Survey and inspection crews need a hydrogen-powered multirotor drone. Battery drones land every half hour, and long lines then cost a day of pack changes. Two people carry this one from a van, unfold it on a small pad and fly a camera or a hung load for a whole line. They change the hydrogen cylinder in the field without tools.

The operator already runs a hydrogen service, so two units are fixed:
- Fuel cell module: 2,400 W at 50 V, 442 x 233 x 128 mm, 4.8 kg. It draws air in at its top face, blows it out below, and has four M4 threads on 334 x 190 mm.
- Cylinder: 10.8 litres, 350 bar, 190 mm across, 550 mm long, 4.3 kg.

Loads hang from three parallel 8 mm rods, 92 mm apart, as on the operator's other aircraft. Leaking hydrogen must never collect near electrics. People work nearby, so one failed motor must not bring the aircraft down. If all drives fail, it must still descend slowly, without help from the main supply.

| Target | Limit |
|---|---|
| Yearly volume | 40 |
| Payload | 4.5 kg |
| Take-off mass, by operating class | 25 kg at most |
| Flight time, forward flight | 1.5 h |
| Width and length, propellers turning | 2.0 m at most |
| Stowed, nothing removed | 1.25 x 1.25 m, 1.0 m high at most |
| Free height under the rods | 400 mm at least |
| Hard landing, level | twice its weight, nothing bent |
| Weather | 0 to 40 °C, light rain |
| Cost of the airframe, without bought power, flight and rescue units | 5,000 euros at most |

# The design

**1. What 25 kg asks of the rotors**

I size everything at the 25 kg limit. Thrust of twice the weight leaves room for gusts: 50 x 9.81 / 4 = 123 N on each of four arms. A landing at twice the weight also puts 123 N on each of four feet. The payload at 2 g is 88 N.

**2. Two rotors on each of four arms**

- Four large single propellers fit the 2 m pad, but a four-rotor aircraft falls when one stops.
- Eight 770 mm propellers side by side need a ring of 385 / sin 22.5° = 1,006 mm radius, so 2.78 m over all.
- Four stacked pairs keep eight motors and span 1.81 m.

The cost of stacking is power. At 25 kg each rotor lifts 31 N. The ideal power of a pair is 2 x 31^1.5 / √(2 x 1.225 x 0.466) = 323 W, and about 1.28 times that when stacked. Four pairs at a figure of merit of 0.75 take 2.2 kW at the shafts, about 2.6 kW from the bus.

That is 275 W a rotor, or 1.12 N m at 2,350 rpm. The direct-drive motors are rated at 1.2 N m and peak at 2.6. An off-centre payload can use up the 7% to spare, so their heating must be worked out. If one stops, its partner carries the arm on 2.2 N m at most, which is a landing reserve only.

The blades fold inward along the arms, so the stowed aircraft is 1.13 m square. The arms rise 8.5°. This lifts the pods 76 mm, away from legs and ground, and costs 1% of the thrust.

**3. Cylinder on top, fuel cell below**

With both under the hull, leaks would rise into the electrics and the cylinder would take the payload's room. So the cylinder lies across the top in the open, on two padded saddles with cinch straps. The module hangs below on four rubber mounts. Each mount has a through bolt, so the module cannot drop if the rubber fails. A 280 mm opening through the hull feeds it air and lets leaks rise out. A ring round the opening walls off the equipment bay, which has its own inlets and vents directly under its lids. The bus leads' grommet behind the cell is still open round them and must be sealed.

**4. A flat box, because 40 a year pay for no hull moulds**

A moulded carbon shell would be lighter, but its moulds would weigh on 40 aircraft a year. Two routed decks of 1.5 mm carbon fibre laminate, 48 mm apart, form the hull with printed nylon walls. The bay height follows from a 38 mm battery on a 5 mm tray. Phenolic laminate is cheaper and does for the lids, the tray and the doubler. Decks of it would begin to buckle near the load of a hard landing and near peak thrust. Carbon with plies in four directions has a stiffness of about 45 GPa against 8, so it should buckle at some five times the load. It adds 0.11 kg.

**5. Arms held at two points**

- Each arm is a 30 x 0.8 mm tube of 7075. At its outer seat 123 N x 0.475 m = 58 N m gives 112 MPa.
- Two milled clamp halves hold it in seats 76 mm apart. The outer seat takes 123 x 555 / 77 = 890 N. Its two M4 bolts at 0.8 N m clamp with about 2,000 N.
- The inner bolts come from below, so the arm stays clamped with the top deck off.
- Carbon tubes for arms and legs would save about 0.35 kg at a higher price. They would not bring the aircraft under 25 kg, so cost decides for aluminium.

**6. Pods that cool their controllers**

Two like halves of milled 6061 close round the tube. Each carries a motor outside and its speed controller inside, on two ledges that take its heat. Nylon would insulate it. At 320 halves a year a casting die does not pay.

The floor under each motor is 2.5 mm thick. At 1.5 mm it would have little fatigue margin in lasting fast flight. Bending stress falls with the square of the thickness, so the thicker floor sees (1.5 / 2.5)² = 36% of it, for 0.1 kg on all eight halves.

**7. Current, signals and gas**

- Two 12-cell packs in parallel help the cell in climbs, to 8 kW together. That is 160 A at 50 V, or 200 A if the bus sags to 40 V, on 200 A plugs and a 200 A contactor.
- The power board has eight fused outlets of 30 A. A motor's 1,200 W peak draws 24 A.
- Two power pairs and two data leads run inside each arm. A bush at the root end keeps them off the tube's edge.
- The pack leads lie in loops, so a side lid lifts 70 mm for unplugging.
- The 6 mm hydrogen hose runs in the open under the cradle and down through the central opening.

**8. Legs and payload racks**

- The legs are 18 x 1 mm tubes of 7075, splayed 35°. At the socket's mouth 123 N x 0.322 m = 40 N m gives 184 MPa, against a yield of about 450.
- The rods' undersides stand 473 mm above the ground. A rack at each end lets the crew balance the load.
- One 8 x 1 mm rod bears all 88 N midway along its free end: 88 x 55 / 34.4 = 141 MPa. At the longest rod's tip it is 88 x 109 / 34.4 = 279 MPa, still below yield.

**9. Coming down without power**

A ballistic parachute for 15 to 35 kg stands on the nose, because the cylinder fills the middle. Its trigger has its own battery and sensors. Lines to the nose alone would hang the aircraft nose-up. Four 1 m legs therefore run to two eyes ahead of the centre of mass and two straps behind it. A flagged plug shorts the firing line on the ground.

**How the pieces are made**

- Decks, lids, tray, doubler: routed laminate.
- Walls, frames, cradle, saddles, racks, brackets: sintered nylon, without tools.
- Tubes: sawn; arms and legs also jig-drilled. Clamps and pods: milled. Sockets: turned. Parachute plate: laser-cut.
- Feet: moulded rubber. Saddle pads: cut rubber. Lamp lenses: printed PETG. Power and lamp boards: etched FR4.
- Bought: motors, controllers, propellers, cell, cylinder, regulator, packs, avionics, parachute.

**Assembly and service**

1. Put walls, equipment, racks and legs on the bottom deck.
2. Build each arm with its pod on the bench, then clamp it in and plug it in.
3. Dress the top deck and screw it down. Set each pod to within 0.2° on a level jig before tightening it, as its dowels leave more play than that.
4. Hang the cell, strap in the packs, close the lids, and fit parachute and cylinder.
5. Connect the hose and test for leaks. Hitch the parachute lines, and put in the lids' plugs.
6. Test motors and stop button, then fit the propellers.

The rear parachute legs are taped over the cylinder and lift aside when it is changed.

**Check against the brief**

- *Volume:* no piece needs costly tooling at 40 a year.
- *Payload 4.5 kg:* missed within the take-off limit, which allows 2.7 kg. One rod carries 4.5 kg at 2 g; the deck above the rack's mounts is to be tested.
- *Take-off mass:* missed. I budgeted 20.5 kg empty. The parts come to about 21.3 kg without the camera, plus 0.7 kg of leads and 0.26 kg of hydrogen, so full payload means 26.8 kg. The limit allows 2.7 kg, camera included. I know no cheap way to save the other 1.8 kg, so I ask the buyer: will 2.7 kg do?
- *1.5 h:* to be tested. The cylinder holds 0.26 kg of hydrogen, about 4.3 kWh at 50% efficiency; forward flight should take 2.35 kW. A hover with full payload needs 2.9 kW and drains the packs in about 18 minutes, so the flight controller starts to land at half charge. If the cell then fails too, the 73 Wh left give 2.9 kW for 90 s. A descent from 120 m at 2 m/s takes 60 s.
- *Turning width:* met, 1.81 m.
- *Stowed size:* met, 1.13 m square and 865 mm high.
- *Height under the rods:* met, 473 mm under their free ends. An antenna and the camera hang lower, behind those ends at the nose.
- *Fixed units and rods:* met: bolts on 334 x 190 mm, saddles for 190 mm, 8 mm rods 92 mm apart.
- *Tool-free cylinder change:* met, as the kit includes a regulator for each spare cylinder, to be fitted at the depot. Two straps, a quick coupling and a sensor lead then come off by hand. Moving a regulator across would take a spanner.
- *Leaks away from electrics:* open paths provided; to be tested once the bus leads' grommet is sealed.
- *One motor lost; slow descent:* to be tested. The parachute's recoil is unknown; with its maker's figure the nose lid must be worked out.
- *Hard landing:* to be tested. The leg tubes hold at 184 MPa, and by their stiffness the carbon decks should not buckle. They must pass a load test before flight. The nylon that grips the leg sockets has yet to be worked out.
- *Weather:* to be tested. The controllers should run about 23 K above the air.
- *Cost:* not costed; quotes must be set against the 5,000 euros before release. Flat decks, plain tubes and repeated halves serve it; carbon in the decks adds to it.

A trade-off I accept: the parachute makes the nose heavy, so payload goes on the tail rack or on both. Still open: the unbraced legs may bend after a parachute descent. May they, or must I brace them? That is for the buyer to say.

One risk I do not accept untested: a crack in a pod floor could shed a motor with its propeller. The 2.5 mm floors must still pass a fatigue calculation and a test.

I hold back the release of the model that follows for the load test of the decks, for the proof of the pod floors, for the grommet's seal, for the strength and heating still to be worked out, for the quotes and for the buyer's answers on payload and legs.

design.py (build123d, millimetres) builds the pieces and their assembly, and ends with product, the parts list, where each made piece names the folder of its shop programs. Its other words: bodies: what moves as one, the first standing still; joins: how the copies of a body hold; joints: a tree, each at 0 in the pose drawn; holds_by: the pair that keeps a setting, or hand, or load; stops: copies that meet at the end of a range; cables: drawn only; order: each copy with the way it comes from, and how far; show: about six seconds of the product at work; yearly: how many are made in a year; spec: the ratings, loads, sizes and flows of such a product; drives: what moves each axis; tools: tool points with their payload; balances: it walks, flies, swims or balances. Part 1 of 4:

FILE: design.py
"""Hydrogen octocopter: four coaxial pods on rising arms, a fuel cell under the hull, its cylinder above, a rescue parachute on the nose."""
import math

from build123d import *


# ---------------------------------------------------------------- standard sizes
CLEAR = {3: 3.4, 4: 4.5, 5: 5.5, 6: 6.6}                                # ISO 273 medium
PITCH = {3: 0.5, 4: 0.7, 5: 0.8, 6: 1.0}
TAP_DRILL = {3: 2.5, 4: 3.3}
CAP_HEAD = {3: (5.5, 3, 2.5), 4: (7, 4, 3), 6: (10, 6, 5)}              # ISO 4762: across, high, key
BUTTON_HEAD = {3: (5.7, 1.65, 2), 4: (7.6, 2.2, 2.5), 5: (9.5, 2.75, 3)}  # ISO 7380
LOCK_NUT = {3: (5.5, 2.4, 4), 4: (7, 3.2, 5)}                           # ISO 10511: flats, hexagon, overall
WASHER = {3: (3.2, 7, 0.5), 4: (4.3, 9, 0.8), 6: (6.4, 12, 1.6)}        # ISO 7089: bore, across, thick
INSERT_L, PLUG_GRIP = 6, 0.02
SMA_D, SMA_PITCH, SMA_HOLE, SMA_FLAT, SMA_STUD = 6.35, 0.706, 6.5, 6, 13  # SMA bulkhead, 1/4-36, in its D hole
SMA_WASHER = (10, 0.5)

# ---------------------------------------------------------------- hull
BELLY_Z, DECK_T, WALL_H = 493.5, 1.5, 48
BAY_Z = BELLY_Z + DECK_T
MID_Z = BAY_Z + WALL_H / 2
ROOF_Z = BAY_Z + WALL_H
TOP_Z = ROOF_Z + DECK_T
NOSE_X, NOSE_Y, LOBE_X, LOBE_Y, SIDE_X, SIDE_Y = 383, 76, 337, 132, 103, 262
WAIST_X = SIDE_X + SIDE_Y - LOBE_Y
HULL_CORNERS = [(NOSE_X, NOSE_Y), (LOBE_X, LOBE_Y), (WAIST_X, LOBE_Y), (SIDE_X, SIDE_Y)]
DECK_CORNER_R = 4
WALL_T, GROOVE_DEPTH, GROOVE_H, GROOVES, PLAIN_END = 2.4, 1.2, 2.2, 6, 24
BOSS_D, BOSS_H, BOSS_WEB, BOSS_RIB = 9, 10, 4, 1.6
END_BOSSES = [(372, 0)] + [(x, s * y) for x, y in ((372, 72), (333, 121), (227, 116)) for s in (1, -1)]
SIDE_BOSSES = [(s * x, y) for x, y in ((43, 254), (98, 254), (133, 221)) for s in (1, -1)]
RING_BORE = 280                                                         # the fuel cell breathes through it
RING_WALL, RING_PCD, RING_SCREWS = 1.2, 290, 8
INLET, INLET_XS, INLET_Y = (30, 6), (284, 312), 28                      # the bay's air comes in far from the fuel cell
BREATHER_AT, BREATHER = (132, 207), (12, 6)
FEED_SLOT, FEED_X = (36, 22), -158
DATA_X, SENSOR_LEAD_AT, LEAD_HOLE_D = 160, (254, 10), 8

# ---------------------------------------------------------------- hatches
FRAME_H, FRAME_W, LID_T, NOSE_LID_T = 7, 9, 1.5, 3                      # the nose lid takes the parachute's recoil
FRAME_WALL, VENT, VENT_PITCH = 2.4, (24, 2), 32                         # the bay is vented at its highest points
LID_Z = TOP_Z + FRAME_H
END_HATCH = [(356, 62), (322, 100), (270, 100), (240, 62)]              # the +y half
END_HATCH_SCREWS = [(x, s * 59) for x in (245.5, 350.5) for s in (1, -1)]
SIDE_HATCH = [(124, 150), (124, 208), (92, 247)]                        # the +x half
SIDE_HATCH_SCREWS = [(s * x, y) for x, y in ((118.5, 156), (89, 241.5)) for s in (1, -1)]
SOCKET_AT = (52, 228)                                                   # where the far plug can be pulled under the cylinder
SOCKET_BODY, SOCKET_MOUTH, SOCKET_SCREW_X, PLUG_H, PLUG_PITCH, PACK_LEAD_D = (22, 11), (18, 8, 10), 16, 22, 10, 4.2  # XT90, 12 AWG
BUTTON_AT, BUTTON_D = (-58, 222), 16

# ---------------------------------------------------------------- arms
ARM_AZIMUTHS = (-45, 45, 135, 225)
DIHEDRAL, ARM_ROOT_R, POD_S = 8.5, 214, 517                             # the arm crosses the hull's middle plane at ARM_ROOT_R
ARM_D, ARM_WALL, ARM_START, ARM_L = 30, 0.8, -50, 532
CLAMP_T, CLAMP_W, CLAMP_SPAN, CLAMP_BOLT_Y, CLAMP_GAP = 8, 46, 38, 19, 1
CLAMP_WEB, CLAMP_CORNER_R, STEP_PLAY, CLAMP_THREAD = 1.2, 6.5, 0.15, 11
CLAMP_POCKET, CLAMP_POCKET_Y, CLAMP_POCKET_R = (6, 11, 12), 9, 2.5      # they lighten the deep seat, from its deck face
CLAMP_RISE = CLAMP_SPAN * math.tan(math.radians(DIHEDRAL))
CLAMP_H = (WALL_H - CLAMP_GAP) / 2 + CLAMP_RISE
DOWEL_D, DOWEL_SEAT, DOWEL_HOLE, DOWEL_PROUD, DECK_DOWEL_HOLE = 3, 2.98, 3.3, 1.5, 3.1
ROOT_DOWEL_L, DECK_DOWEL_L, POD_DOWEL_L, POD_DOWEL_X = 16, 10, 6, -44
# the arm is clocked in its inner seat, where its bending moment has run out
ROOT_DOWEL_S = ((ARM_D - ARM_WALL) / 2 * math.sin(math.radians(DIHEDRAL)) - CLAMP_SPAN) / math.cos(math.radians(DIHEDRAL))

# ---------------------------------------------------------------- pods (x outboard, z along the shafts, origin between the halves)
POD_R, POD_H, POD_WALL, POD_FLOOR = 42, 20, 1, 2.5                      # the floor bears the motor's alternating load
POD_GAP = WASHER[3][2]                                                  # the ears clamp on shims, the neck on the tube
LEDGE_Y, LEDGE_Z, LEDGE_W, LEDGE_R, POCKET_R = 28, 14, 12, 2, 6.5
NECK_X, NECK_Y, NECK_ROUND, NECK_ROUND_X, ROUNDER_PILOT = -86, 16.5, 10, -54, 3
FLANGE_X, FLANGE_Y, DOWEL_BOSS_R = -56, 23.5, 3
NECK_SCREWS = [(x, 20) for x in (-61, -80)]
EAR_AT, EAR_R, EAR_H, EAR_ANGLES, POD_FILLET = 47, 4, 6, (50, 112), 3.5
EARS = [(EAR_AT * math.cos(math.radians(a)), EAR_AT * math.sin(math.radians(a))) for a in EAR_ANGLES]
WINDOW_W, WINDOW_H = 40, 13
MOTOR_PCD, POD_EYE_D, PHASE_X, PHASE_SLOT = 36, 22, -30, (16, 8)
ESC_BODY, ESC_SCREW_Y, ESC_PLATE = (30, 50, 10), 32, 2
LAMP_X, LAMP_BOARD, LAMP_SCREW_Y, LAMP_PADS, BOARD_T = 28, (42, 34), 16.5, (2.1, 2.6), 1.6

# ---------------------------------------------------------------- motors (z from the mounting face)
MOTOR_R, MOTOR_H, SHAFT_D, SPIGOT_D, HUB_PCD = 43.5, 29, 12, 10, 23
SLOTS, MAGNETS, STATOR_R, STACK_Z, STACK_H = 36, 42, 40, 8, 8
BEARING, BEARING_RINGS, BEARING_Z = (12, 24, 6), (15.8, 16.2), (2.5, 15.5)  # 6901
TUBE_R, RETAINER, SEAT_GRIP, SHAFT_GRIP = 14.5, (15, 1.5), 0.01, 0.008  # light press on both rings
SHAFT_LEAD = 0.5

# ---------------------------------------------------------------- propellers (z from the bell's top)
PIVOT_X, HUB_W, HUB_BOSS_D, HUB_BOSS_H, HUB_T, CAP_T = 31, 32, 30, 6, 3, 4
EYE_R, EYE_T, SHANK_L, WASHER_D, WASHER_T, BUSH_D = 12, 6, 19, 22, 1, 7
PIVOT_D, PIVOT_BORE, PIVOT_HEAD, PIVOT_THREAD = 5, 5.05, (9, 2), 6      # a plain shoulder runs through cap, bush and hub
WASHER_BORE, HUB_TOP = BUSH_D + 0.2, HUB_BOSS_H + HUB_T
BLADE_Z = HUB_TOP + WASHER_T + EYE_T / 2
CAP_Z = HUB_TOP + 2 * WASHER_T + EYE_T
BUSH_L = CAP_Z - HUB_TOP - 0.3                                          # shorter than eye and washers, so that the bolt sets the friction
FOLD, RIB_T, RIB_H = 94, 5, 7                                           # the shank meets a rib's corner at FOLD
RIB_X = PIVOT_X - (EYE_R - HUB_W / 2 * math.cos(math.radians(FOLD))) / math.sin(math.radians(FOLD))
CAP_SLOT, CAP_ROUND, CAP_RIM, CAP_RECESS = (46, 7.5), 2.5, 3.5, 1
HUB_SCREW = HUB_PCD / 2 * math.sqrt(0.5)
# a 30 x 11 inch propeller; from the pivot: leading edge, trailing edge, pitch, thickness, rise
BLADE_ROWS = [(17, 11, -11, 0, 5, 0), (27, 12, -14, 4, 5, 0), (39, 13, -23, 11, 4.8, 0), (54, 14, -35, 16, 4.4, 0), (72, 15, -45, 19, 4.1, 0),
              (92, 15, -50, 19, 3.9, 0), (115, 15, -50, 17, 3.7, 0), (140, 15, -47, 15, 3.4, 0), (170, 15, -40, 12.5, 3.1, 0), (200, 15, -33, 11, 2.9, 0),
              (230, 15, -27, 9.5, 2.6, 0), (260, 15, -22, 8.5, 2.4, 0), (288, 14, -18, 8, 2.2, 0), (310, 14, -16, 7.5, 2.1, 0), (324, 13, -14, 7, 2, 0),
              (334, 11, -14, 7, 1.9, -1), (342, 5, -15, 7, 1.8, -4), (349, -3, -17, 6.5, 1.7, -8), (354, -11, -19, 6.5, 1.6, -12)]
CAMBER, TRAILING_EDGE = 0.03, 0.9
# for each arm the upper, then the lower rotor: sense seen from above, turn of the hub, fold of the blades
ROTORS = [(1, -2, 93), (-1, -3, 93), (-1, 3, 93), (1, 6, 90), (1, -4, 90), (-1, -2, 91), (-1, 3, 93), (1, 4, 91)]

# ---------------------------------------------------------------- legs (z up the leg, origin in the hull's underside)
LEG_AT, SPLAY, LEG_D, LEG_WALL = (245, 143), 35, 18, 1
LEG_TO_FLOOR = BELLY_Z / math.cos(math.radians(SPLAY))
SOCKET_D, SOCKET_IN, SOCKET_OUT, SOCKET_FLOOR, SOCKET_EYE, LEG_BOLT_Z, LEG_BOLT_HOLE = 22, 37, 32, 3, 14, -22, 4.2
LEG_L, GLUE = 622, 0.15
LEG_END = SOCKET_IN - SOCKET_FLOOR - LEG_L
KNEE_X, KNEE_Y, KNEE_R, KNEE_H = 261, 158, 15, 45
KNEE_BOLTS, KNEE_BOLT_WALL = [(250, 119), (205, 145)], 5.5              # each knee is bolted through both decks
KNEE_FLOOR, KNEE_DRAIN, DRAIN_D = 3, (223, 151), 6                      # the knee is hollow round its sleeve, and drains below
FOOT_D, FOOT_RIM, FOOT_NECK_D, FOOT_NECK_S, FOOT_BACK = 39, 6, 23, 38, 5

# ---------------------------------------------------------------- cylinder, saddles, cradle
TANK_Z, TANK_R, TANK_WALL, TANK_BARREL, TANK_DOME, TANK_NECK_Y, TANK_NECK_R = 683, 95, 9, (-165, 205), 82, -264, 26
GUARD_T, BAND_Y, CAP_Y, BASE_GUARD_Y = 2.5, -146, -184, 168
SADDLE_Y, SADDLE_X, SADDLE_T, SADDLE_WALL, SADDLE_TOP, PAD_T, PAD_ANGLE = 69, 116, 28, 1.5, 664, 3, 150
STRAP_W, STRAP_T, LIP_Z, LIP_R, SADDLE_CORNER_R = 20, 1.5, 624, 3, 4
TAIL_ANGLES, BUCKLE_ANGLE, BUCKLE = (-9, 52), 122, (28, 26, 7)
PLATFORM_Z, PLATFORM_T, PLATFORM_Y, BAY_ARC = 563, 1.6, 98, (224, 78)
PLATFORM_EYE = (160, 96, 20)                                            # air for the fuel cell
LUG_X, LUG_W, LUG_Z = 102, 16, 571
PIER_FOOT = [(141, 100), (154, 133), (194, 131), (209, 96), (178, 56)]
PIER_TOP = [(142, 98), (152, 126), (191, 127), (197, 102), (168, 57)]
PIER_H, PIER_SCREWS, PIER_SEAT, PIER_GROOVES = 40, [(163, 115), (184, 116)], 7, (5, 27)
PIER_HOLE_AT, PIER_HOLE_D = (174, 93), 4
PIER_WALL, PIER_BOSS_R, PIER_WEB, LUG_RIB = 2, 5.5, 3, (3, 8)           # a rib ties each lug to its pier's web
OUTLET_Y, OUTLET_ANGLE, OUTLET_L = -296, 42, 66
STEM_D, STEM_L, NECK_L, SEAL_CORD, SEAL_GROOVE = 18, 25, 32, 2.5, (22, 3.2)  # M18 x 1.5; its O-ring is squeezed 20% and fills 77%
HOSE_D, HOSE_X, HOSE_H, CLIP_Y, CLIP_REACH, CLIP_T = 6, 10, 7, -91, 11, 1.5
CLIP_Z = PLATFORM_Z - PLATFORM_T

# ---------------------------------------------------------------- fuel cell (z down from its top face)
BOBBIN_D, BOBBIN_H, BOBBIN_NECK, BOBBIN_CAP_H, SLEEVE_D = 15, 10, 9, 5, 6  # two-piece mounts, bolted through
CELL_Z = BELLY_Z - BOBBIN_H
CELL_L, CELL_H, CELL_BOX_H, CELL_FRONT, CELL_BACK, CELL_EAR_X, SPINE_W = 442, 128, 96, 116, -88, -117, 52
FAN_X, FAN_Y, FAN_R, DUCT_R, FAN_Z = 8, 121, 78, 88, -108
CELL_MOUNTS, CELL_THREAD = [(sx * 95, sy * 167) for sx in (1, -1) for sy in (1, -1)], 10
CELL_BLOCK, CELL_PLUG, CELL_PIN, CELL_PLUG_Z = (30, 20, 10), (13, 26), (8, 12), 462       # the packs' terminal block, the output plugs

# ---------------------------------------------------------------- inside the hull
PACK, PACK_Y, TRAY_H, PACK_STRAP_X, TRAY_SCREW_X = (136, 43, 38), 190, 5, 35, 77
PACK_SOCKET_Z, BALANCE_SOCKET = 22, (6, 35, 4)
FUSE, FUSE_AT = (60, 26, 22), (-30, 235)
POWER_BOARD_X, POWER_BOARD, POWER_BOARD_T, SPACER_H = -308, (76, 156), 2, 8
POWER_BOARD_HOLES = [(x, y) for x in (10, -30) for y in (-57, 0, 57)]
POWER_BOARD_Z, SENSE_AT = BAY_Z + SPACER_H, (-31, -28)
POWER_BOARD_TOP = POWER_BOARD_Z + POWER_BOARD_T
OUTLET_YS = [19 * (k - 3.5) for k in range(8)]
XT60, XT60_PINS = (16, 15.6, 8.2), (16, 7.2, 2.7)                       # pins: behind the mouth, pitch, hole
BUS_Y, BUS_D, TERMINAL_X, TERMINAL, TERMINAL_PINS = 10, 6.5, -12, (13, 13, 18), (5, 2.54, 1.5)  # pins: in a row, pitch, hole
LUG_PALM, LUG_BARREL = (12, 1.5), (8.5, 11, 24)                         # barrel: across, from, to
MODULE, MODULE_SCREW_X, CONVERTER_AT, RADIO_AT, RESCUE_AT = (56, 30, 16), 20, (215, 20), (-283, 97), (296, 85)
CONTACTOR, CONTACTOR_X, CONTACTOR_SCREW_X, TRIGGER = (44, 30, 26), -200, 15, (56, 40, 14)
RESCUE_BATTERY, RESCUE_STRAP_W, STRAP_SLOT = (48, 24, 14), 10, (16, 5)
RECEIVER, RECEIVER_AT, RECEIVER_SCREW_X = (28, 20, 10), (346, -10), 9
PILOT_X, PILOT, PILOT_TRAY, PILOT_MOUNTS, PILOT_SCREWS, DAMPER_D = 296, (44, 94, 16), (64, 108), (26.5, 47), (15, 38), 8
PILOT_Z = BAY_Z + BOBBIN_H + LID_T

# ---------------------------------------------------------------- parachute, antennas, racks
CHUTE_X, CHUTE_Z, CHUTE_TOP, CHUTE_R, CHUTE_CAP_R, CHUTE_RING_R, CHUTE_PCD = 305, 595.5, 782.5, 52, 57, 54.5, 56
POSTS, POST_H, CHUTE_PLATE_T = [(x, s * 84) for x in (277, 305) for s in (1, -1)], 25, 4
CHUTE_PLATE_Z = LID_Z + NOSE_LID_T + POST_H
EYE_AT, TIE_BOSS_D = (320, 115), 14                                     # each eye is bolted through a boss of the wall and both decks
EYE_STRAP, EYE_BOW = (10, 2.5), (7.5, 4)                                # rear anchors, on the arm clamps; feet: wide, thick; bow: radius, bar
BRIDLE_D, BRIDLE_LEG, BRIDLE_ANGLE = 4, 1000, 110                       # four like legs hold their link over the centre of mass
POUCH_Z, POUCH_H, POUCH_T, POUCH_ARC, LINK = 630, 90, 12, 44, (12, 4)   # link: radius, bar
SAFETY_AT, SAFETY_D, SAFETY_HOLE = (296, 117), 12, 12.2                 # the parachute's safety socket, M12 x 1, under the nose
SAFETY_L, SAFETY_THREAD, SAFETY_FLANGE, SAFETY_NUT = 16, 10, (16, 2), (15, 3)  # nut: flats, high
SHORTING_PIN, SHORTING_GRIP, FLAG = (3.5, 14), (9, 18), (16, 1, 40)     # a 3.5 mm jack plug, IEC 60603-11
MAST_X, MAST_D, MAST_WALL, MAST_L, MAST_FLANGE, MAST_SOCKET, MAST_PCD, MAST_EYE = 200, 16, 1, 262, (40, 3), (20, 26), 31, 12
MAST_BORE, DOUBLER_D = 16.1, 90
MAST_PLATE_Z, MAST_PLATE, MAST_SCREW, MAST_TURN, HEAD_D, HEAD_H = 821, 50, 20, -10, 44, 38
HEAD_SOCKET, HEAD_SOCKET_ANGLE, HEAD_SOCKET_Z = (6, 9, 12), -20, 30
PUCK_AT, PUCK_Z, PUCK_D, PUCK_H, PUCK_SCREW_Y = (286, 205), 678, 68, 9, 26
HORN_FOOT, HORN_SCREW_X, HORN_WALL, HORN_RIM_BORE = (283, 114), 21, 1.6, 62
# height, centre x, centre y, size x, size y
HORN_ROWS = [(550, 283, 114, 30, 22), (575, 284, 124, 32, 25), (605, 285, 143, 35, 30), (635, 286, 168, 42, 40), (657, 286, 191, 56, 55), (672, 286, 205, 72, 72)]
WHIP_AT, WHIP_Z, WHIP_TOP, WHIP_POST_X, WHIP_POST, WHIP_LEAD_X = (-288, 68), 580, 769, -227, (10, 26), -206
WHIP_WALL = 4
STUB_AT, STUB_L = (357, -46), 96
ROD_D, ROD_WALL, ROD_Z, ROD_YS, ROD_START, ROD_ENDS = 8, 1, 477.5, (-92, 0, 92), 326, (514, 456)
RACK_BARS, RACK_H, RACK_BAR_W = (280, 335, 394), 12, 10
RACK_MOUNTS = [(x, s * 57) for x in (250, 368) for s in (1, -1)]
BEAM_Y, BEAM_T, BEAM_H = 66, 4, 22                                      # deepest at the front mounts
BAR_WALL = 1.5                                                          # the back bar is a channel, open below
HANGER_X, HANGER_W, HANGER_T, HANGER_BOTTOM, HANGER_SCREW_Y = 304, 80, 4, 322, 20
SENSOR, SENSOR_Z, SENSOR_SCREW_Z = (58, 74, 110), 326, (345, 390)

LOW = (Align.CENTER, Align.CENTER, Align.MIN)
HIGH = (Align.CENTER, Align.CENTER, Align.MAX)
CUT = Mode.SUBTRACT


# ================================================================ geometry helpers
def polar(r, angle):
    return r * math.cos(math.radians(angle)), r * math.sin(math.radians(angle))


def round_about(r, count, start=0):
    return [polar(r, start + 360 * k / count) for k in range(count)]


def facing(point, way):
    """A place whose z points along way."""
    return Plane(origin=point, z_dir=way).location


def both_y(half):
    return [*half, *[(x, -y) for x, y in reversed(half)]]


def both_x(half):
    return [*half, *[(-x, y) for x, y in reversed(half)]]


def turned_too(points):
    return [*points, *[(-x, -y) for x, y in points]]


def outline(points, radius=0, inset=0):
    """A polygon, moved in by inset, with rounded corners."""
    turn = sum(a[0] * b[1] - b[0] * a[1] for a, b in zip(points, points[1:] + points[:1]))
    with BuildSketch() as s:
        Polygon(*(points if turn > 0 else points[::-1]), align=None)
        if inset:
            offset(amount=-inset, kind=Kind.INTERSECTION)
        if radius:
            fillet(s.vertices(), radius)
    return s.sketch


def turned(points):
    """A profile of (r, z) turned about z."""
    with BuildPart() as p:
        with BuildSketch(Plane.XZ):
            Polygon(*points, align=None)
        revolve(axis=Axis.Z)
    return p.part


def tube(d, wall, length):
    with BuildPart() as p:
        with BuildSketch():
            Circle(d / 2)
            Circle(d / 2 - wall, mode=CUT)
        extrude(amount=length)
    return p.part


def band(wheels, thickness):
    """Webbing drawn taut round wheels (x, y, r), listed anticlockwise."""
    normals = []
    for (x0, y0, r0), (x1, y1, r1) in zip(wheels, wheels[1:] + wheels[:1]):
        normals.append(math.degrees(math.atan2(y1 - y0, x1 - x0) - math.acos((r0 - r1) / math.hypot(x1 - x0, y1 - y0))))
    with BuildSketch() as s:
        for more, mode in ((thickness, Mode.ADD), (0, CUT)):
            rim = lambda wheel, a: Vector(wheel[:2]) + Vector(polar(wheel[2] + more, a))
            with BuildLine():
                for k, wheel in enumerate(wheels):
                    come, go = normals[k - 1], normals[k]
                    ThreePointArc(rim(wheel, come), rim(wheel, come + (go - come) % 360 / 2), rim(wheel, go))
                    Line(rim(wheel, go), rim(wheels[(k + 1) % len(wheels)], go))
            make_face(mode=mode)
    return s.sketch


HULL = both_y(both_x(HULL_CORNERS))
ARMS = [Rot(0, 0, a) * Pos(ARM_ROOT_R, 0, MID_Z) * Rot(0, -DIHEDRAL, 0) for a in ARM_AZIMUTHS]
QUADRANTS = [(1, -1), (1, 1), (-1, 1), (-1, -1)]
LEGS = [Pos(sx * LEG_AT[0], sy * LEG_AT[1], BELLY_Z) * Rot(0, 0, a) * Rot(0, -SPLAY, 0) for (sx, sy), a in zip(QUADRANTS, ARM_AZIMUTHS)]
HALF_TURNS = [Rot(0, 0, 0), Rot(0, 0, 180)]
FLIP = Rot(180, 0, 0)
RING_HOLES = round_about(RING_PCD / 2, RING_SCREWS, 180 / RING_SCREWS)
WALL_SCREWS = turned_too(END_BOSSES) + turned_too(SIDE_BOSSES) + RING_HOLES
KNEE_HOLES = turned_too(both_y(KNEE_BOLTS))
OUTER_BOLTS, INNER_BOLTS, DECK_DOWELS = ([tuple((Rot(0, 0, a) * Pos(ARM_ROOT_R + r, y, 0)).position)[:2] for a in ARM_AZIMUTHS for y in ys]
                                         for r, ys in ((CLAMP_SPAN, (CLAMP_BOLT_Y, -CLAMP_BOLT_Y)), (-CLAMP_SPAN, (CLAMP_BOLT_Y, -CLAMP_BOLT_Y)), (CLAMP_SPAN, (0,))))
PIER_BOLTS = turned_too(both_y(PIER_SCREWS))
MAST_BOLTS = [(MAST_X + x, y) for x, y in round_about(MAST_PCD / 2, 3)]
HORN_BOLTS = both_y([(HORN_FOOT[0] + s * HORN_SCREW_X, HORN_FOOT[1]) for s in (1, -1)])
WHIP_SCREWS = both_y([(WHIP_POST_X, WHIP_AT[1] + s * 8) for s in (1, -1)])
CONVERTERS, RADIOS, (TRIGGER_AT, RESCUE_BATTERY_AT) = both_y([CONVERTER_AT]), both_y([RADIO_AT]), both_y([RESCUE_AT])
UNIT_SCREWS = [(x + s * reach, y) for places, reach in (([*CONVERTERS, *RADIOS, TRIGGER_AT, *both_y([FUSE_AT])], MODULE_SCREW_X), ([(CONTACTOR_X, 0)], CONTACTOR_SCREW_X), ([RECEIVER_AT], RECEIVER_SCREW_X))
               for x, y in places for s in (1, -1)]
DAMPERS = [(PILOT_X + sx * PILOT_MOUNTS[0], sy * PILOT_MOUNTS[1]) for sx, sy in QUADRANTS]
SPACERS = [(POWER_BOARD_X + x, y) for x, y in POWER_BOARD_HOLES]
TRAY_SCREWS = [(sx * TRAY_SCREW_X, sy * PACK_Y) for sx, sy in QUADRANTS]
BOBBINS = CELL_MOUNTS + turned_too(RACK_MOUNTS)
WHIP_LEADS, BELLY_LEADS = both_y([(WHIP_LEAD_X, WHIP_AT[1])]), [(DATA_X, 0), *both_y([SENSOR_LEAD_AT])]
CLIP_BOLTS = [(HOSE_X + CLIP_REACH, CLIP_Y)]
CELL_PLUGS = [facing((CELL_BACK, s * BUS_Y, CELL_PLUG_Z), (-1, 0, 0)) for s in (1, -1)]
PACK_MOUTH = Plane((-PACK[0] / 2, 0, PACK_SOCKET_Z), x_dir=(0, 0, 1), z_dir=(-1, 0, 0)).location
SOCKET_SCREWS = [(SOCKET_AT[0] + s * SOCKET_SCREW_X, SOCKET_AT[1]) for s in (1, -1)]


# ================================================================ standard parts
def shank(d, length):
    tip = 0.12 * d
    return [(0, -length), (d / 2 - tip, -length), (d / 2, tip - length), (d / 2, 0)]


def make_cap_screw(d, length):
    across, high, key = CAP_HEAD[d]
    with BuildPart() as p:
        add(turned([*shank(d, length), (across / 2, 0), (across / 2, 0.9 * high), (0.45 * across, high), (0, high)]))
        with BuildSketch(Plane.XY.offset(high)):
            RegularPolygon(key / 2, 6, major_radius=False)
        extrude(amount=-0.55 * high, mode=CUT)
    return p.part


def make_button_screw(d, length):
    across, high, key = BUTTON_HEAD[d]
    with BuildPart() as p:
        with BuildSketch(Plane.XZ):
            with BuildLine():
                Polyline((key * 0.62, high), (0, high), *shank(d, length), (across / 2, 0), (across / 2, 0.15 * high))
                RadiusArc((key * 0.62, high), (across / 2, 0.15 * high), 0.6 * across)
            make_face()
        revolve(axis=Axis.Z)
        with BuildSketch(Plane.XY.offset(high)):
            RegularPolygon(key / 2, 6, major_radius=False)
        extrude(amount=-0.6 * high, mode=CUT)
    return p.part


def make_tapping_screw():
    with BuildPart() as p:
        add(turned([(0, -6.5), (0.2, -6.5), (1.1, -4.74), (1.1, 0), (2.1, 0), (2.1, 1.06), (1.4, 1.83), (0, 1.83)]))
        with Locations((0, 0, 1.83)):
            Box(2.2, 0.5, 1, align=HIGH, mode=CUT)
            Box(0.5, 2.2, 1, align=HIGH, mode=CUT)
    return p.part


def make_lock_nut(d):
    flats, hexagon, overall = LOCK_NUT[d]
    with BuildPart() as p:
        with BuildSketch():
            RegularPolygon(flats / 2, 6, major_radius=False)
        extrude(amount=hexagon)
        with Locations((0, 0, hexagon)):
            Cone(0.47 * flats, 0.4 * flats, overall - hexagon, align=LOW)
        Cylinder(d / 2, overall, align=LOW, mode=CUT)
    return p.part


def make_hex(flats, high, bore):
    """A thin nut or a spacer, tapped through."""
    with BuildPart() as p:
        with BuildSketch():
            RegularPolygon(flats / 2, 6, major_radius=False)
            Circle(bore / 2, mode=CUT)
        extrude(amount=high)
    return p.part


def make_washer(d):
    bore, across, thick = WASHER[d]
    return tube(across, (across - bore) / 2, thick)


def make_insert(d):
    return turned([(d / 2, -INSERT_L), (d / 2 + 0.5, -INSERT_L), (d / 2 + 0.5, 0), (d / 2, 0)])


def make_dowel(length):
    r = DOWEL_D / 2
    return turned([(0, 0), (r - 0.3, 0), (r, 0.3), (r, length - 0.3), (r - 0.3, length), (0, length)])


def make_bobbin():
    """Lower half of a mount: rubber on a steel sleeve, which the bolt draws tight."""
    r, neck, sleeve, bore, deck = BOBBIN_D / 2, BOBBIN_NECK / 2, SLEEVE_D / 2, WASHER[4][0] / 2, BOBBIN_H + DECK_T
    top = deck + BOBBIN_CAP_H - 1
    return turned([(bore, 0), (r, 0), (r, 2), (r - 1, 5), (r, BOBBIN_H - 2), (r, BOBBIN_H), (neck, BOBBIN_H), (neck, deck), (sleeve, deck), (sleeve, top), (bore, top)])


def make_bobbin_cap():
    """Upper half, under its bonded washer: a hanging load squeezes it, and can't drop if the rubber fails."""
    r, sleeve, bore = BOBBIN_D / 2, SLEEVE_D / 2, WASHER[4][0] / 2
    return turned([(sleeve, 0), (r, 0), (r, BOBBIN_CAP_H), (bore, BOBBIN_CAP_H), (bore, BOBBIN_CAP_H - 1), (sleeve, BOBBIN_CAP_H - 1)])


def make_damper():
    """M3 female at both ends."""
    r = DAMPER_D / 2
    return turned([(1.5, 0), (r, 0), (r, BOBBIN_H), (1.5, BOBBIN_H), (1.5, BOBBIN_H - 4), (0, BOBBIN_H - 4), (0, 4), (1.5, 4)])


def make_eye_nut():
    with BuildPart() as p:
        add(turned([(0, 0), (8.5, 0), (8.5, 3), (6, 8), (0, 8)]))
        with Locations(Pos(0, 0, 16) * Rot(90, 0, 0)):
            Torus(11, 3)
        Cylinder(3, 12, align=LOW, mode=CUT)
    return p.part


def make_eye_strap():
    (wide, thick), (r, bar) = EYE_STRAP, EYE_BOW
    with BuildPart() as p:
        with Locations(Pos(0, 0, thick) * Rot(0, 90, 0)):
            Torus(r, bar / 2)
        split(bisect_by=Plane.XY.offset(thick))
        with BuildSketch():
            SlotCenterToCenter(2 * CLAMP_BOLT_Y, wide, rotation=90)
            Rectangle(wide, 2 * r - bar - 1, mode=CUT)
            with GridLocations(0, 2 * CLAMP_BOLT_Y, 1, 2):
                Circle(CLEAR[4] / 2, mode=CUT)
        extrude(amount=thick)
    return p.part


def make_breather():
    r, high = BREATHER[0] / 2, BREATHER[1]
    with BuildPart() as p:
        add(turned([(1.5, -7), (3, -7), (3, 0), (r, 0), (r, high - 2), (r - 2, high), (0, high), (0, 3), (1.5, 3)]))
        with Locations(*[facing((0, 0, 2), way) for way in ((1, 0, 0), (0, 1, 0))]):
            Cylinder(0.8, 2 * r, mode=CUT)
    return p.part


def make_grommet(panel):
    r = LEAD_HOLE_D / 2
    return turned([(2, -1.5), (r + 1.5, -1.5), (r + 1.5, 0), (r, 0), (r, panel), (r + 1.5, panel), (r + 1.5, panel + 1.5), (2, panel + 1.5)])


# ================================================================ hull
def deck_holes(top):
    """Drill size: places."""
    through = OUTER_BOLTS + INNER_BOLTS + KNEE_HOLES
    if top:
        return {CLEAR[3]: WALL_SCREWS + MAST_BOLTS + HORN_BOLTS + WHIP_SCREWS, CLEAR[4]: through + PIER_BOLTS, CLEAR[6]: both_y([EYE_AT, BREATHER_AT]),
                LEAD_HOLE_D: [(MAST_X, 0), *both_y([HORN_FOOT]), *WHIP_LEADS]}
    return {DECK_DOWEL_HOLE: DECK_DOWELS, CLEAR[3]: WALL_SCREWS + UNIT_SCREWS + DAMPERS + SPACERS + TRAY_SCREWS, CLEAR[4]: through, SMA_HOLE: [STUB_AT],
            CLEAR[6]: both_y([EYE_AT]), LEAD_HOLE_D: BELLY_LEADS, BOBBIN_NECK: BOBBINS, SAFETY_HOLE: [SAFETY_AT]}


def plate(sketch, holes, thickness):
    with BuildPart() as p:
        with BuildSketch():
            add(sketch)
            for d, places in holes.items():
                with Locations(*places):
                    Circle(d / 2, mode=CUT)
        extrude(amount=thickness)
    return p.part


def make_top_deck():
    with BuildSketch() as s:
        add(outline(HULL, DECK_CORNER_R))
        Circle(RING_BORE / 2, mode=CUT)
        for turn in (0, 180):
            add(outline(both_y(END_HATCH), 6, FRAME_W + 2), rotation=turn, mode=CUT)
            add(outline(both_x(SIDE_HATCH), 6, FRAME_W), rotation=turn, mode=CUT)
    return plate(s.sketch, deck_holes(True), DECK_T)


def make_bottom_deck():
    with BuildSketch() as s:
        add(outline(HULL))
        with Locations(*[(sx * LEG_AT[0], sy * LEG_AT[1]) for sx, sy in QUADRANTS]):
            Circle(17, mode=CUT)                                        # room for the leg sockets
        fillet(s.vertices(), DECK_CORNER_R)
        Circle(RING_BORE / 2, mode=CUT)
        with Locations(*[(sx * x, sy * INLET_Y) for x in INLET_XS for sx, sy in QUADRANTS]):
            SlotOverall(*INLET, rotation=90, mode=CUT)
        with Locations((FEED_X, 0)):
            SlotOverall(*FEED_SLOT, rotation=90, mode=CUT)
        with Locations(RESCUE_BATTERY_AT):
            with GridLocations(0, RESCUE_BATTERY[1] + STRAP_SLOT[1], 1, 2):
                SlotOverall(*STRAP_SLOT, mode=CUT)
    return plate(s.sketch, deck_holes(False), DECK_T)


def make_feed_grommet():
    with BuildPart() as p:
        for z, high, more in ((-1.5, 1.5, 4), (0, DECK_T, 0), (DECK_T, 1.5, 4)):
            with BuildSketch(Plane.XY.offset(z)):
                SlotOverall(FEED_SLOT[0] + more, FEED_SLOT[1] + more, rotation=90)
                SlotOverall(FEED_SLOT[0] - 3, FEED_SLOT[1] - 3, rotation=90, mode=CUT)
            extrude(amount=high)
    return p.part


def wall_run(azimuth, bosses):
    """The ribbed wall between the two arms on either side of an azimuth, with a screw boss at each deck."""
    def sector(gap):
        apex = gap * math.sqrt(2)
        return Rot(0, 0, azimuth) * outline([(apex, 0), (apex + 400, -400), (apex + 400, 400)])
    rib, gap = (WALL_H - GROOVES * GROOVE_H) / (GROOVES + 1), CLAMP_W / 2 + 0.3
    skin, root, inner = outline(HULL, DECK_CORNER_R), outline(HULL, DECK_CORNER_R - GROOVE_DEPTH, GROOVE_DEPTH), outline(HULL, 2, WALL_T)
    core, ribbed, middle = (root - inner) & sector(gap), (skin - inner) & sector(gap), outline(HULL, 0, WALL_T - 1).wire()
    webs = [Vector(middle.closest_points((x, y, 0))[0]) - Vector(x, y) for x, y in bosses]
    with BuildPart() as p:
        extrude(core, WALL_H)
        extrude(ribbed - sector(gap + PLAIN_END), WALL_H)
        for k in range(GROOVES + 1):
            with BuildSketch(Plane.XY.offset(k * (rib + GROOVE_H))):
                add(ribbed)
            extrude(amount=rib)
        for z, high, wide in ((0, BOSS_H, BOSS_WEB), (WALL_H - BOSS_H, BOSS_H, BOSS_WEB), (0, WALL_H, BOSS_RIB)):
            with BuildSketch(Plane.XY.offset(z)):
                for (x, y), web in zip(bosses, webs):
                    with Locations(Pos(x, y) * Rot(0, 0, math.degrees(math.atan2(web.Y, web.X)))):
                        Rectangle(web.length, wide, align=(Align.MIN, Align.CENTER))
                        if high == BOSS_H:
                            Circle(BOSS_D / 2)
            extrude(amount=high)
    return p.part


def insert_holes(bosses):
    with BuildPart() as p:
        for z, way in ((0, LOW), (WALL_H, HIGH)):
            with Locations(*[(x, y, z) for x, y in bosses]):
                Cylinder(2, INSERT_L + 2, align=way)
    return p.part


def make_end_wall():
    knee = outline([(208, SIDE_X + SIDE_Y - 208 - 2), (208, KNEE_Y), (KNEE_X, KNEE_Y), (KNEE_X, LOBE_Y - 2), (WAIST_X, LOBE_Y - 2)])
    knee = fillet(knee.vertices().sort_by_distance((KNEE_X, KNEE_Y, 0))[0], KNEE_R)
    rib = (WALL_H - GROOVES * GROOVE_H) / (GROOVES + 1)
    legs = [Pos(0, 0, -BAY_Z) * leg for leg in LEGS[:2]]
    with BuildPart() as sleeves:
        with Locations(*[leg * Pos(0, 0, -20) for leg in legs]):
            Cylinder(SOCKET_D / 2 + 3.5, SOCKET_IN + 24, align=LOW)
        Box(1000, 1000, WALL_H, align=LOW, mode=Mode.INTERSECT)
    with BuildPart() as knees:
        extrude(knee, KNEE_H)
        for k in range(GROOVES):
            with BuildSketch(Plane.XY.offset(rib + k * (rib + GROOVE_H))):
                add(knee)
                add(outline(HULL, 0, GROOVE_DEPTH), mode=CUT)
                with Locations((KNEE_X - GROOVE_DEPTH - 50, KNEE_Y - GROOVE_DEPTH - 50)):
                    RectangleRounded(100, 100, KNEE_R - GROOVE_DEPTH, mode=CUT)
            extrude(amount=GROOVE_H, mode=CUT)
        with BuildSketch(Plane.XY.offset(KNEE_FLOOR)):
            with Locations((KNEE_X - WALL_T - 50, KNEE_Y - WALL_T - 50)):
                RectangleRounded(100, 100, KNEE_R - WALL_T)
            add(outline(HULL), mode=CUT)
        extrude(amount=KNEE_H - KNEE_FLOOR - WALL_T, mode=CUT)
        with Locations(KNEE_DRAIN):
            Cylinder(DRAIN_D / 2, KNEE_FLOOR, align=LOW, mode=CUT)
        with BuildSketch():                                             # the block that joins the knee to its bolts
            (x0, y0), (x1, y1) = KNEE_BOLTS
            add(outline([(x0, y0), (x0, y1 + x0 - x1), (x1, y1)]))
            offset(amount=KNEE_BOLT_WALL)
            add(outline(HULL, 0, GROOVE_DEPTH + 0.5), mode=Mode.INTERSECT)
        extrude(amount=WALL_H)
        mirror(about=Plane.XZ)
    with BuildPart() as p:
        add(wall_run(0, END_BOSSES))
        add(knees.part)
        add(sleeves.part)
        with BuildSketch():
            for side in (1, -1):
                with Locations(Pos(EYE_AT[0], side * EYE_AT[1]) * Rot(0, 0, side * 90)):
                    Circle(TIE_BOSS_D / 2)
                    Rectangle(LOBE_Y - WALL_T + 1 - EYE_AT[1], BOSS_WEB, align=(Align.MIN, Align.CENTER))
                    Circle(CLEAR[6] / 2, mode=CUT)
        extrude(amount=WALL_H)
        with Locations(*[leg * Pos(0, 0, SOCKET_IN) for leg in legs]):
            Cylinder(SOCKET_D / 2 + GLUE, 70, align=HIGH, mode=CUT)
        with Locations(*both_y(KNEE_BOLTS)):
            Cylinder(CLEAR[4] / 2, WALL_H, align=LOW, mode=CUT)
        add(insert_holes(END_BOSSES), mode=CUT)
    return p.part


def make_side_wall():
    with BuildPart() as p:
        add(wall_run(90, SIDE_BOSSES))
        add(insert_holes(SIDE_BOSSES), mode=CUT)
    return p.part


def make_payload_ring():
    """It joins the decks round their opening, and shuts the bay off from the fuel cell's air."""
    with BuildPart() as p:
        add(tube(RING_BORE + 2 * RING_WALL, RING_WALL, WALL_H))
        with Locations(*[(x, y, z) for x, y in RING_HOLES for z in (0, WALL_H - BOSS_H)]):
            Cylinder(BOSS_D / 2, BOSS_H, align=LOW)
        add(insert_holes(RING_HOLES), mode=CUT)
    return p.part


def hatch_frame(corners, screws, inboard):
    rim, room = outline(corners, 6), outline(corners, 4, FRAME_WALL)
    with BuildPart() as p:
        with BuildSketch():
            add(rim)
            add(room, mode=CUT)
            with Locations(*screws):
                Circle(BOSS_D / 2)
                Circle(2, mode=CUT)
        extrude(amount=FRAME_H)
        with Locations(inboard * Pos(0, 0, FRAME_H)):
            with GridLocations(VENT_PITCH, 0, 3, 1):
                Box(VENT[0], 3 * FRAME_WALL, VENT[1], align=HIGH, mode=CUT)
    return p.part


def make_end_frame():
    return hatch_frame(both_y(END_HATCH), END_HATCH_SCREWS, Pos(END_HATCH[-1][0], 0) * Rot(0, 0, 90))


def make_side_frame():
    return hatch_frame(both_x(SIDE_HATCH), SIDE_HATCH_SCREWS, Pos(0, SIDE_HATCH[0][1]))


def lid_holes(which):
    return {"nose": {CLEAR[3]: END_HATCH_SCREWS, CLEAR[4]: POSTS, LEAD_HOLE_D: [(CHUTE_X, 0)]},
            "tail": {CLEAR[3]: END_HATCH_SCREWS},
            "side": {CLEAR[3]: SIDE_HATCH_SCREWS + SOCKET_SCREWS}}[which]


def make_nose_lid():
    return plate(outline(both_y(END_HATCH), 6), lid_holes("nose"), NOSE_LID_T)


def make_tail_lid():
    return plate(outline(both_y(END_HATCH), 6), lid_holes("tail"), LID_T)


def make_side_lid():
    with BuildSketch() as s:
        add(outline(both_x(SIDE_HATCH), 6))
        with Locations(SOCKET_AT):
            RectangleRounded(SOCKET_BODY[0] + 0.6, SOCKET_BODY[1] + 0.6, 2.5, mode=CUT)
        with Locations(BUTTON_AT):
            Circle(BUTTON_D / 2 + 0.1, mode=CUT)
    return plate(s.sketch, lid_holes("side"), LID_T)

# ================================================================ arms and pods
def make_root_clamp():
    """Half of an arm's root: two seats on one frame, which hands the arm's moment to the decks in their own plane. Should the seats slip, the steps of two halves meet.
    The deep seat is tapped from both faces, for its own deck and for the other half, so that the arm stays clamped while the top deck is off."""
    deep, shallow = (both_y([(s * CLAMP_SPAN, CLAMP_BOLT_Y)]) for s in (1, -1))
    with BuildPart() as p:
        with BuildSketch():
            RectangleRounded(2 * CLAMP_SPAN + CLAMP_T, CLAMP_W, 1)
            RectangleRounded(2 * CLAMP_SPAN - CLAMP_T, CLAMP_W - 2 * CLAMP_WEB, CLAMP_CORNER_R, mode=CUT)
            with Locations(*shallow):
                Circle(CLEAR[4] / 2, mode=CUT)
            with Locations(*deep):
                Circle(TAP_DRILL[4] / 2, mode=CUT)
            with Locations((CLAMP_SPAN, 0)):
                Circle(DOWEL_SEAT / 2, mode=CUT)
        extrude(amount=CLAMP_H)
        with Locations(*[(x, y, z) for x, y in deep for z in (0, CLAMP_H - CLAMP_THREAD)]):
            Cylinder(2, CLAMP_THREAD, align=LOW, mode=CUT)              # M4
        with BuildSketch():
            with Locations(*both_y([(CLAMP_SPAN, CLAMP_POCKET_Y)])):
                RectangleRounded(*CLAMP_POCKET[:2], CLAMP_POCKET_R)
        extrude(amount=CLAMP_POCKET[2], mode=CUT)
        with Locations((STEP_PLAY, 0, (WALL_H - CLAMP_GAP) / 2 - CLAMP_RISE)):
            Box(2 * CLAMP_SPAN, CLAMP_W, WALL_H, align=(Align.MAX, Align.CENTER, Align.MIN), mode=CUT)
        with Locations(Pos(0, 0, WALL_H / 2) * Rot(0, 90 - DIHEDRAL, 0)):
            Cylinder(ARM_D / 2, 3 * CLAMP_SPAN, mode=CUT)
    return p.part


def make_arm_bush():
    """It keeps the leads off the tube's edge."""
    r = ARM_D / 2 - ARM_WALL - 0.05
    return turned([(r - 1, -1.5), (ARM_D / 2, -1.5), (ARM_D / 2, 0), (r, 0), (r, 5), (r - 0.5, 6), (r - 1.5, 6), (r - 1.5, -1)])


def make_arm_tube():
    with BuildPart() as p:
        add(tube(ARM_D, ARM_WALL, ARM_L))
        with Locations(facing((0, 0, ROOT_DOWEL_S - ARM_START), (-1, 0, 0)), facing((0, 0, POD_S + POD_DOWEL_X - ARM_START), (1, 0, 0))):
            Cylinder(DOWEL_HOLE / 2, ARM_D, align=LOW, mode=CUT)
    return p.part


def pod_plan(level):
    """The pod's outline below the tops of the ears and flanges (0), of the neck (1), and above both, with the dowel's boss (2)."""
    with BuildSketch() as s:
        Circle(POD_R)
        if level < 2:
            with Locations((NECK_X, 0)):
                Rectangle(-NECK_X, 2 * NECK_Y, align=(Align.MIN, Align.CENTER))
        else:
            with Locations((POD_DOWEL_X, 0)):
                Circle(DOWEL_BOSS_R)
        if level < 1:
            with Locations((NECK_X, 0)):
                Rectangle(FLANGE_X - NECK_X, 2 * FLANGE_Y, align=(Align.MIN, Align.CENTER))
            with Locations(*[Rot(0, 0, s * a) * Pos(EAR_AT - EAR_R, 0) for a in EAR_ANGLES for s in (1, -1)]):
                SlotCenterToCenter(2 * EAR_R, 2 * EAR_R)
        inside = lambda v: abs(math.hypot(v.X, v.Y) - POD_R) < 0.01 and abs(v.Y) > 1
        fillet([v for v in s.vertices() if inside(v)], POD_FILLET)
        if level < 1:
            fillet([v for v in s.vertices() if abs(v.X - FLANGE_X) < 0.01], POD_FILLET)
    return s.sketch


def pod_well():
    """The room over the floor, round the two ledges that carry the speed controller and take its heat."""
    with BuildSketch() as s:
        Circle(POD_R - POD_WALL)
        with GridLocations(0, 2 * POD_R, 1, 2):
            RectangleRounded(LEDGE_W, 2 * (POD_R - LEDGE_Y), LEDGE_R, mode=CUT)
        fillet([v for v in s.vertices() if abs(v.Y) > ESC_SCREW_Y], POCKET_R)
    return s.sketch


def make_pod_half():
    pilot = ROUNDER_PILOT                                               # the rounding runs out toward the cup
    with BuildSketch() as quarter:
        with Locations((0, NECK_Y - NECK_ROUND)):
            Rectangle(pilot + NECK_ROUND, NECK_ROUND + 1, align=Align.MIN)
        with Locations((pilot + NECK_ROUND, NECK_Y - NECK_ROUND)):
            Circle(NECK_ROUND, mode=CUT)
    with BuildPart() as rounding:
        with BuildSketch(Plane.XZ):
            add(quarter.sketch)
        revolve(axis=Axis.Z)
        with BuildSketch(Plane.YZ):
            add(quarter.sketch)
            mirror(about=Plane.YZ)
        extrude(amount=NECK_X)
    with BuildPart() as p:
        for level, top in enumerate((EAR_H, NECK_Y, POD_H)):
            with BuildSketch(Plane.XY.offset(POD_GAP / 2)):
                add(pod_plan(level))
            extrude(amount=top - POD_GAP / 2)
        with Locations(*[(NECK_ROUND_X, s * (NECK_Y + pilot), 0) for s in (1, -1)]):
            add(rounding.part, mode=CUT)
        Cylinder(POD_R - POD_WALL, LEDGE_Z, align=LOW, mode=CUT)
        extrude(pod_well(), POD_H - POD_FLOOR, mode=CUT)
        with BuildSketch(Plane.YZ):
            Circle(ARM_D / 2)
        extrude(amount=NECK_X, mode=CUT)
        with BuildSketch(Plane.YZ):
            SlotOverall(WINDOW_W, WINDOW_H)
        extrude(amount=POD_R, mode=CUT)
        with BuildSketch():
            Circle(POD_EYE_D / 2)
            with Locations((PHASE_X, 0)):
                SlotOverall(*PHASE_SLOT, rotation=90)
            with Locations(*round_about(MOTOR_PCD / 2, 4, 45)):
                Circle(CLEAR[4] / 2)
            with Locations(*EARS, *NECK_SCREWS):
                Circle(CLEAR[3] / 2)
            with Locations(*[(x, -y) for x, y in EARS + NECK_SCREWS], (0, ESC_SCREW_Y), (0, -ESC_SCREW_Y)):
                Circle(1.5)                                             # M3
            with Locations((POD_DOWEL_X, 0)):
                Circle(DOWEL_SEAT / 2)
        extrude(amount=POD_H, mode=CUT)
    return p.part


def make_lens():
    play, back = 0.15, LAMP_X + BOARD_T
    with BuildPart() as bezel:
        Cylinder(POD_R + 1.5, 30)
        Cylinder(POD_R + play, 30, mode=CUT)
        with BuildSketch(Plane.YZ.offset(POD_R - 4.8)):
            SlotOverall(WINDOW_W + 2, WINDOW_H + 2)
        extrude(amount=POD_R, mode=Mode.INTERSECT)
    with BuildPart() as flange:
        with Locations((back, 0, 0)):
            Box(POD_R, LAMP_BOARD[0], WINDOW_H + 4, align=(Align.MIN, Align.CENTER, Align.CENTER))
        Cylinder(POD_R - POD_WALL - play, 30, mode=Mode.INTERSECT)
    with BuildPart() as p:
        with BuildSketch(Plane.YZ.offset(back)):
            SlotOverall(WINDOW_W - 2 * play, WINDOW_H - 2 * play)
        extrude(amount=POD_R)
        Cylinder(POD_R + 1, 30, mode=Mode.INTERSECT)
        add([bezel.part, flange.part])
        with BuildSketch(Plane.YZ.offset(back)):
            RectangleRounded(26, 9, 2)
        extrude(amount=7, mode=CUT)
        with Locations(*[facing((back, s * LAMP_SCREW_Y, 0), (1, 0, 0)) for s in (1, -1)]):
            Cylinder(0.95, 6, align=LOW, mode=CUT)
    return p.part


def make_lamp_board():
    return plate(RectangleRounded(*LAMP_BOARD, 2), {2.4: [(s * LAMP_SCREW_Y, 0) for s in (1, -1)]}, BOARD_T)


def make_speed_controller():
    with BuildPart() as p:
        with BuildSketch():
            RectangleRounded(*ESC_BODY[:2], 3)
        extrude(amount=ESC_BODY[2])
        chamfer(p.edges().group_by(Axis.Z)[-1], 1)
        with BuildSketch():
            SlotCenterToCenter(2 * ESC_SCREW_Y, 11, rotation=90)
            with Locations((0, ESC_SCREW_Y), (0, -ESC_SCREW_Y)):
                Circle(CLEAR[3] / 2, mode=CUT)
        extrude(amount=ESC_PLATE)
    return p.part


# ================================================================ motor, as bought
def make_motor_base():
    seat, low, high = (BEARING[1] - SEAT_GRIP) / 2, BEARING_Z[0] + BEARING[2], BEARING_Z[1]
    with BuildPart() as p:
        add(turned([(seat, 0), (MOTOR_R - 1, 0), (MOTOR_R - 0.3, 0.7), (MOTOR_R - 0.3, 3), (MOTOR_R - 2, 3), (MOTOR_R - 2, 2), (TUBE_R + 1.5, 2), (TUBE_R + 1.5, STACK_Z),
                    (TUBE_R, STACK_Z), (TUBE_R, high + BEARING[2]), (seat, high + BEARING[2]), (seat, high), (seat - 1.3, high), (seat - 1.3, low), (seat, low)]))
        with PolarLocations(-PHASE_X + 1, 6):
            Cylinder(8.5, 2, align=LOW, mode=CUT)
        with PolarLocations(MOTOR_PCD / 2, 4, 45):
            Cylinder(4, 7, align=LOW)
            Cylinder(2, 7, align=LOW, mode=CUT)
    return p.part


def make_motor_stator():
    with BuildPart() as p:
        with BuildSketch(Plane.XY.offset(STACK_Z)):
            Circle(27)
            Circle(TUBE_R, mode=CUT)
            with PolarLocations(20.5, 6):
                Circle(3.5, mode=CUT)
            with PolarLocations(STATOR_R - 0.8, SLOTS):
                Rectangle(1.4, 5.6)
            with PolarLocations(33, SLOTS):
                Rectangle(12.4, 2.4)
        extrude(amount=STACK_H)
        with BuildSketch(Plane.XY.offset(STACK_Z - 2.5)):
            with PolarLocations(33, SLOTS):
                Rectangle(10, 4.4)
        extrude(amount=STACK_H + 5)
    return p.part


def make_motor_bell():
    shaft, shoulder = (SHAFT_D + SHAFT_GRIP) / 2, BEARING_Z[1] + BEARING[2]
    with BuildPart() as p:
        add(turned([(2.5, BEARING_Z[0]), (shaft - SHAFT_LEAD, BEARING_Z[0]), (shaft, BEARING_Z[0] + SHAFT_LEAD),
                    (shaft, shoulder), (7.5, shoulder), (7.5, shoulder + 1), (17, shoulder + 1), (18, 24.5), (MOTOR_R - 1.5, 19.5),
                    (MOTOR_R - 1.5, 4), (MOTOR_R, 4), (MOTOR_R, 20.5), (MOTOR_R - 1.5, 22), (17, 27), (16, MOTOR_H), (SPIGOT_D / 2 - 0.02, MOTOR_H), (SPIGOT_D / 2 - 0.02, MOTOR_H + 2.5),
                    (SPIGOT_D / 2 - 0.5, MOTOR_H + 3), (0, MOTOR_H + 3), (0, BEARING_Z[0] + 10), (2.5, BEARING_Z[0] + 10)]))
        with BuildSketch(Plane.XY.offset(STACK_Z - 1)):
            with PolarLocations(STATOR_R + 1.3, MAGNETS):
                Rectangle(1.8, 4.8)
        extrude(amount=STACK_H + 2)
        with BuildSketch(Plane.XY.offset(19)):
            for a in range(0, 360, 60):
                SlotArc(Edge.make_circle(35, start_angle=a - 17, end_angle=a + 17), 6)
        extrude(amount=10, mode=CUT)
        with Locations(*[(x, y, MOTOR_H) for x, y in round_about(HUB_PCD / 2, 4, 45)]):
            Cylinder(1.5, MOTOR_H - shoulder - 1, align=HIGH, mode=CUT)
    return p.part


def make_bearing_ring(outer):
    bore, outside, width = BEARING
    return tube(outside, (outside - BEARING_RINGS[1]) / 2, width) if outer else tube(BEARING_RINGS[0], (BEARING_RINGS[0] - bore) / 2, width)


# ================================================================ propeller, as bought
def make_hub():
    with BuildPart() as p:
        Cylinder(HUB_BOSS_D / 2, HUB_BOSS_H, align=LOW)
        with BuildSketch(Plane.XY.offset(HUB_BOSS_H)):
            SlotCenterToCenter(2 * PIVOT_X, HUB_W)
        extrude(amount=HUB_T)
        with Locations(*[(s * (RIB_X - RIB_T / 2), 0, HUB_TOP) for s in (1, -1)]):
            Box(RIB_T, HUB_W, RIB_H, align=LOW)
        with BuildSketch():
            Circle(SPIGOT_D / 2)
            with GridLocations(2 * HUB_SCREW, 2 * HUB_SCREW, 2, 2):
                Circle(CLEAR[3] / 2)
            with GridLocations(2 * PIVOT_X, 0, 2, 1):
                Circle(PIVOT_BORE / 2)
        extrude(amount=HUB_TOP, mode=CUT)
    return p.part


def make_hub_cap():
    with BuildPart() as p:
        with BuildSketch():
            SlotCenterToCenter(2 * PIVOT_X, HUB_W)
        extrude(amount=CAP_T)
        fillet(p.edges().group_by(Axis.Z)[-1], CAP_ROUND)
        with BuildSketch(Plane.XY.offset(CAP_T)):
            SlotCenterToCenter(2 * PIVOT_X, HUB_W - 2 * CAP_RIM)
        extrude(amount=-CAP_RECESS, mode=CUT)
        with BuildSketch():
            with GridLocations(0, 2 * HUB_SCREW, 1, 2):
                SlotOverall(*CAP_SLOT)
            with GridLocations(2 * PIVOT_X, 0, 2, 1):
                Circle(PIVOT_BORE / 2)
        extrude(amount=CAP_T, mode=CUT)
    return p.part


def camber(row, sense, u):
    """A point of the camber line, at the fraction u of the chord."""
    _, lead, trail, pitch, _, rise = row
    y = lead + (trail - lead) * u
    return sense * y, rise + y * math.tan(math.radians(pitch)) + CAMBER * min(pitch / 6, 1) * (lead - trail) * 4 * u * (1 - u)


def aerofoil(row, sense):
    """Points of the camber line, and the half thickness at each, from the leading to the trailing edge."""
    points = []
    for k in range(9):
        u = (1 - math.cos(math.pi * k / 9)) / (1 - math.cos(math.pi * 8 / 9))
        naca = 5 * (0.2969 * u ** 0.5 - 0.126 * u - 0.3516 * u ** 2 + 0.2843 * u ** 3 - 0.1036 * u ** 4)     # NACA four-digit thickness
        points.append((*camber(row, sense, u), naca * (row[4] - 0.3) + TRAILING_EDGE / 2 * u))
    return points


def blade(sense):
    with BuildPart() as p:
        for row in BLADE_ROWS:
            foil = aerofoil(row, sense)
            with BuildSketch(Plane.YZ.offset(row[0])):
                with BuildLine():
                    around = [(y, z + t) for y, z, t in foil[:0:-1]] + [(y, z - t) for y, z, t in foil]
                    Spline(*around)
                    Line(around[-1], around[0])
                make_face()
        loft()
        with BuildSketch():
            Circle(EYE_R)
            Rectangle(SHANK_L, 2 * EYE_R, align=(Align.MIN, Align.CENTER))
            Circle(BUSH_D / 2 + 0.1, mode=CUT)
        extrude(amount=EYE_T / 2, both=True)
    return p.part


def make_blade_ccw():
    return blade(1)


def make_blade_cw():
    return blade(-1)


def make_pivot_bush():
    length, r = BUSH_L, BUSH_D / 2
    return turned([(PIVOT_BORE / 2, 0), (r - 0.3, 0), (r, 0.3), (r, length - 0.3), (r - 0.3, length), (PIVOT_BORE / 2, length)])


def make_pivot_bolt():
    """A shoulder bolt; its M4 end begins inside the hub, beyond the shear planes."""
    r, high, grip = PIVOT_HEAD[0] / 2, PIVOT_HEAD[1], CAP_Z + CAP_T - CAP_RECESS - HUB_BOSS_H
    with BuildPart() as p:
        add(turned([(0, -grip - PIVOT_THREAD), (2, -grip - PIVOT_THREAD), (2, 0.5 - grip), (PIVOT_D / 2, 0.5 - grip), (PIVOT_D / 2, 0), (r, 0), (r, high - 0.7), (r - 1, high), (0, high)]))
        with BuildSketch(Plane.XY.offset(high)):
            RegularPolygon(1.5, 6, major_radius=False)
        extrude(amount=-1.6, mode=CUT)
    return p.part


def make_friction_washer():
    return tube(WASHER_D, (WASHER_D - WASHER_BORE) / 2, WASHER_T)


# ================================================================ legs
def cross_hole(z):
    return facing((0, 0, z), (0, 1, 0))


def make_leg_socket():
    r, bore, floor = SOCKET_D / 2, LEG_D / 2 + 0.05, SOCKET_IN - SOCKET_FLOOR
    with BuildPart() as p:
        add(turned([(bore + 0.5, -SOCKET_OUT), (r - 0.5, -SOCKET_OUT), (r, 0.5 - SOCKET_OUT), (r, SOCKET_IN - 0.5), (r - 0.5, SOCKET_IN),
                    (SOCKET_EYE / 2, SOCKET_IN), (SOCKET_EYE / 2, floor), (bore, floor), (bore, 0.5 - SOCKET_OUT)]))
        with Locations(cross_hole(LEG_BOLT_Z)):
            Cylinder(LEG_BOLT_HOLE / 2, 2 * SOCKET_D, mode=CUT)
    return p.part


def make_leg_tube():
    with BuildPart() as p:
        add(tube(LEG_D, LEG_WALL, LEG_L))
        with Locations(cross_hole(LEG_BOLT_Z - LEG_END)):
            Cylinder(LEG_BOLT_HOLE / 2, 2 * LEG_D, mode=CUT)
    return p.part


FOOT_AXIS = Rot(0, -SPLAY, 0)                                           # from the point where the leg's axis meets the floor
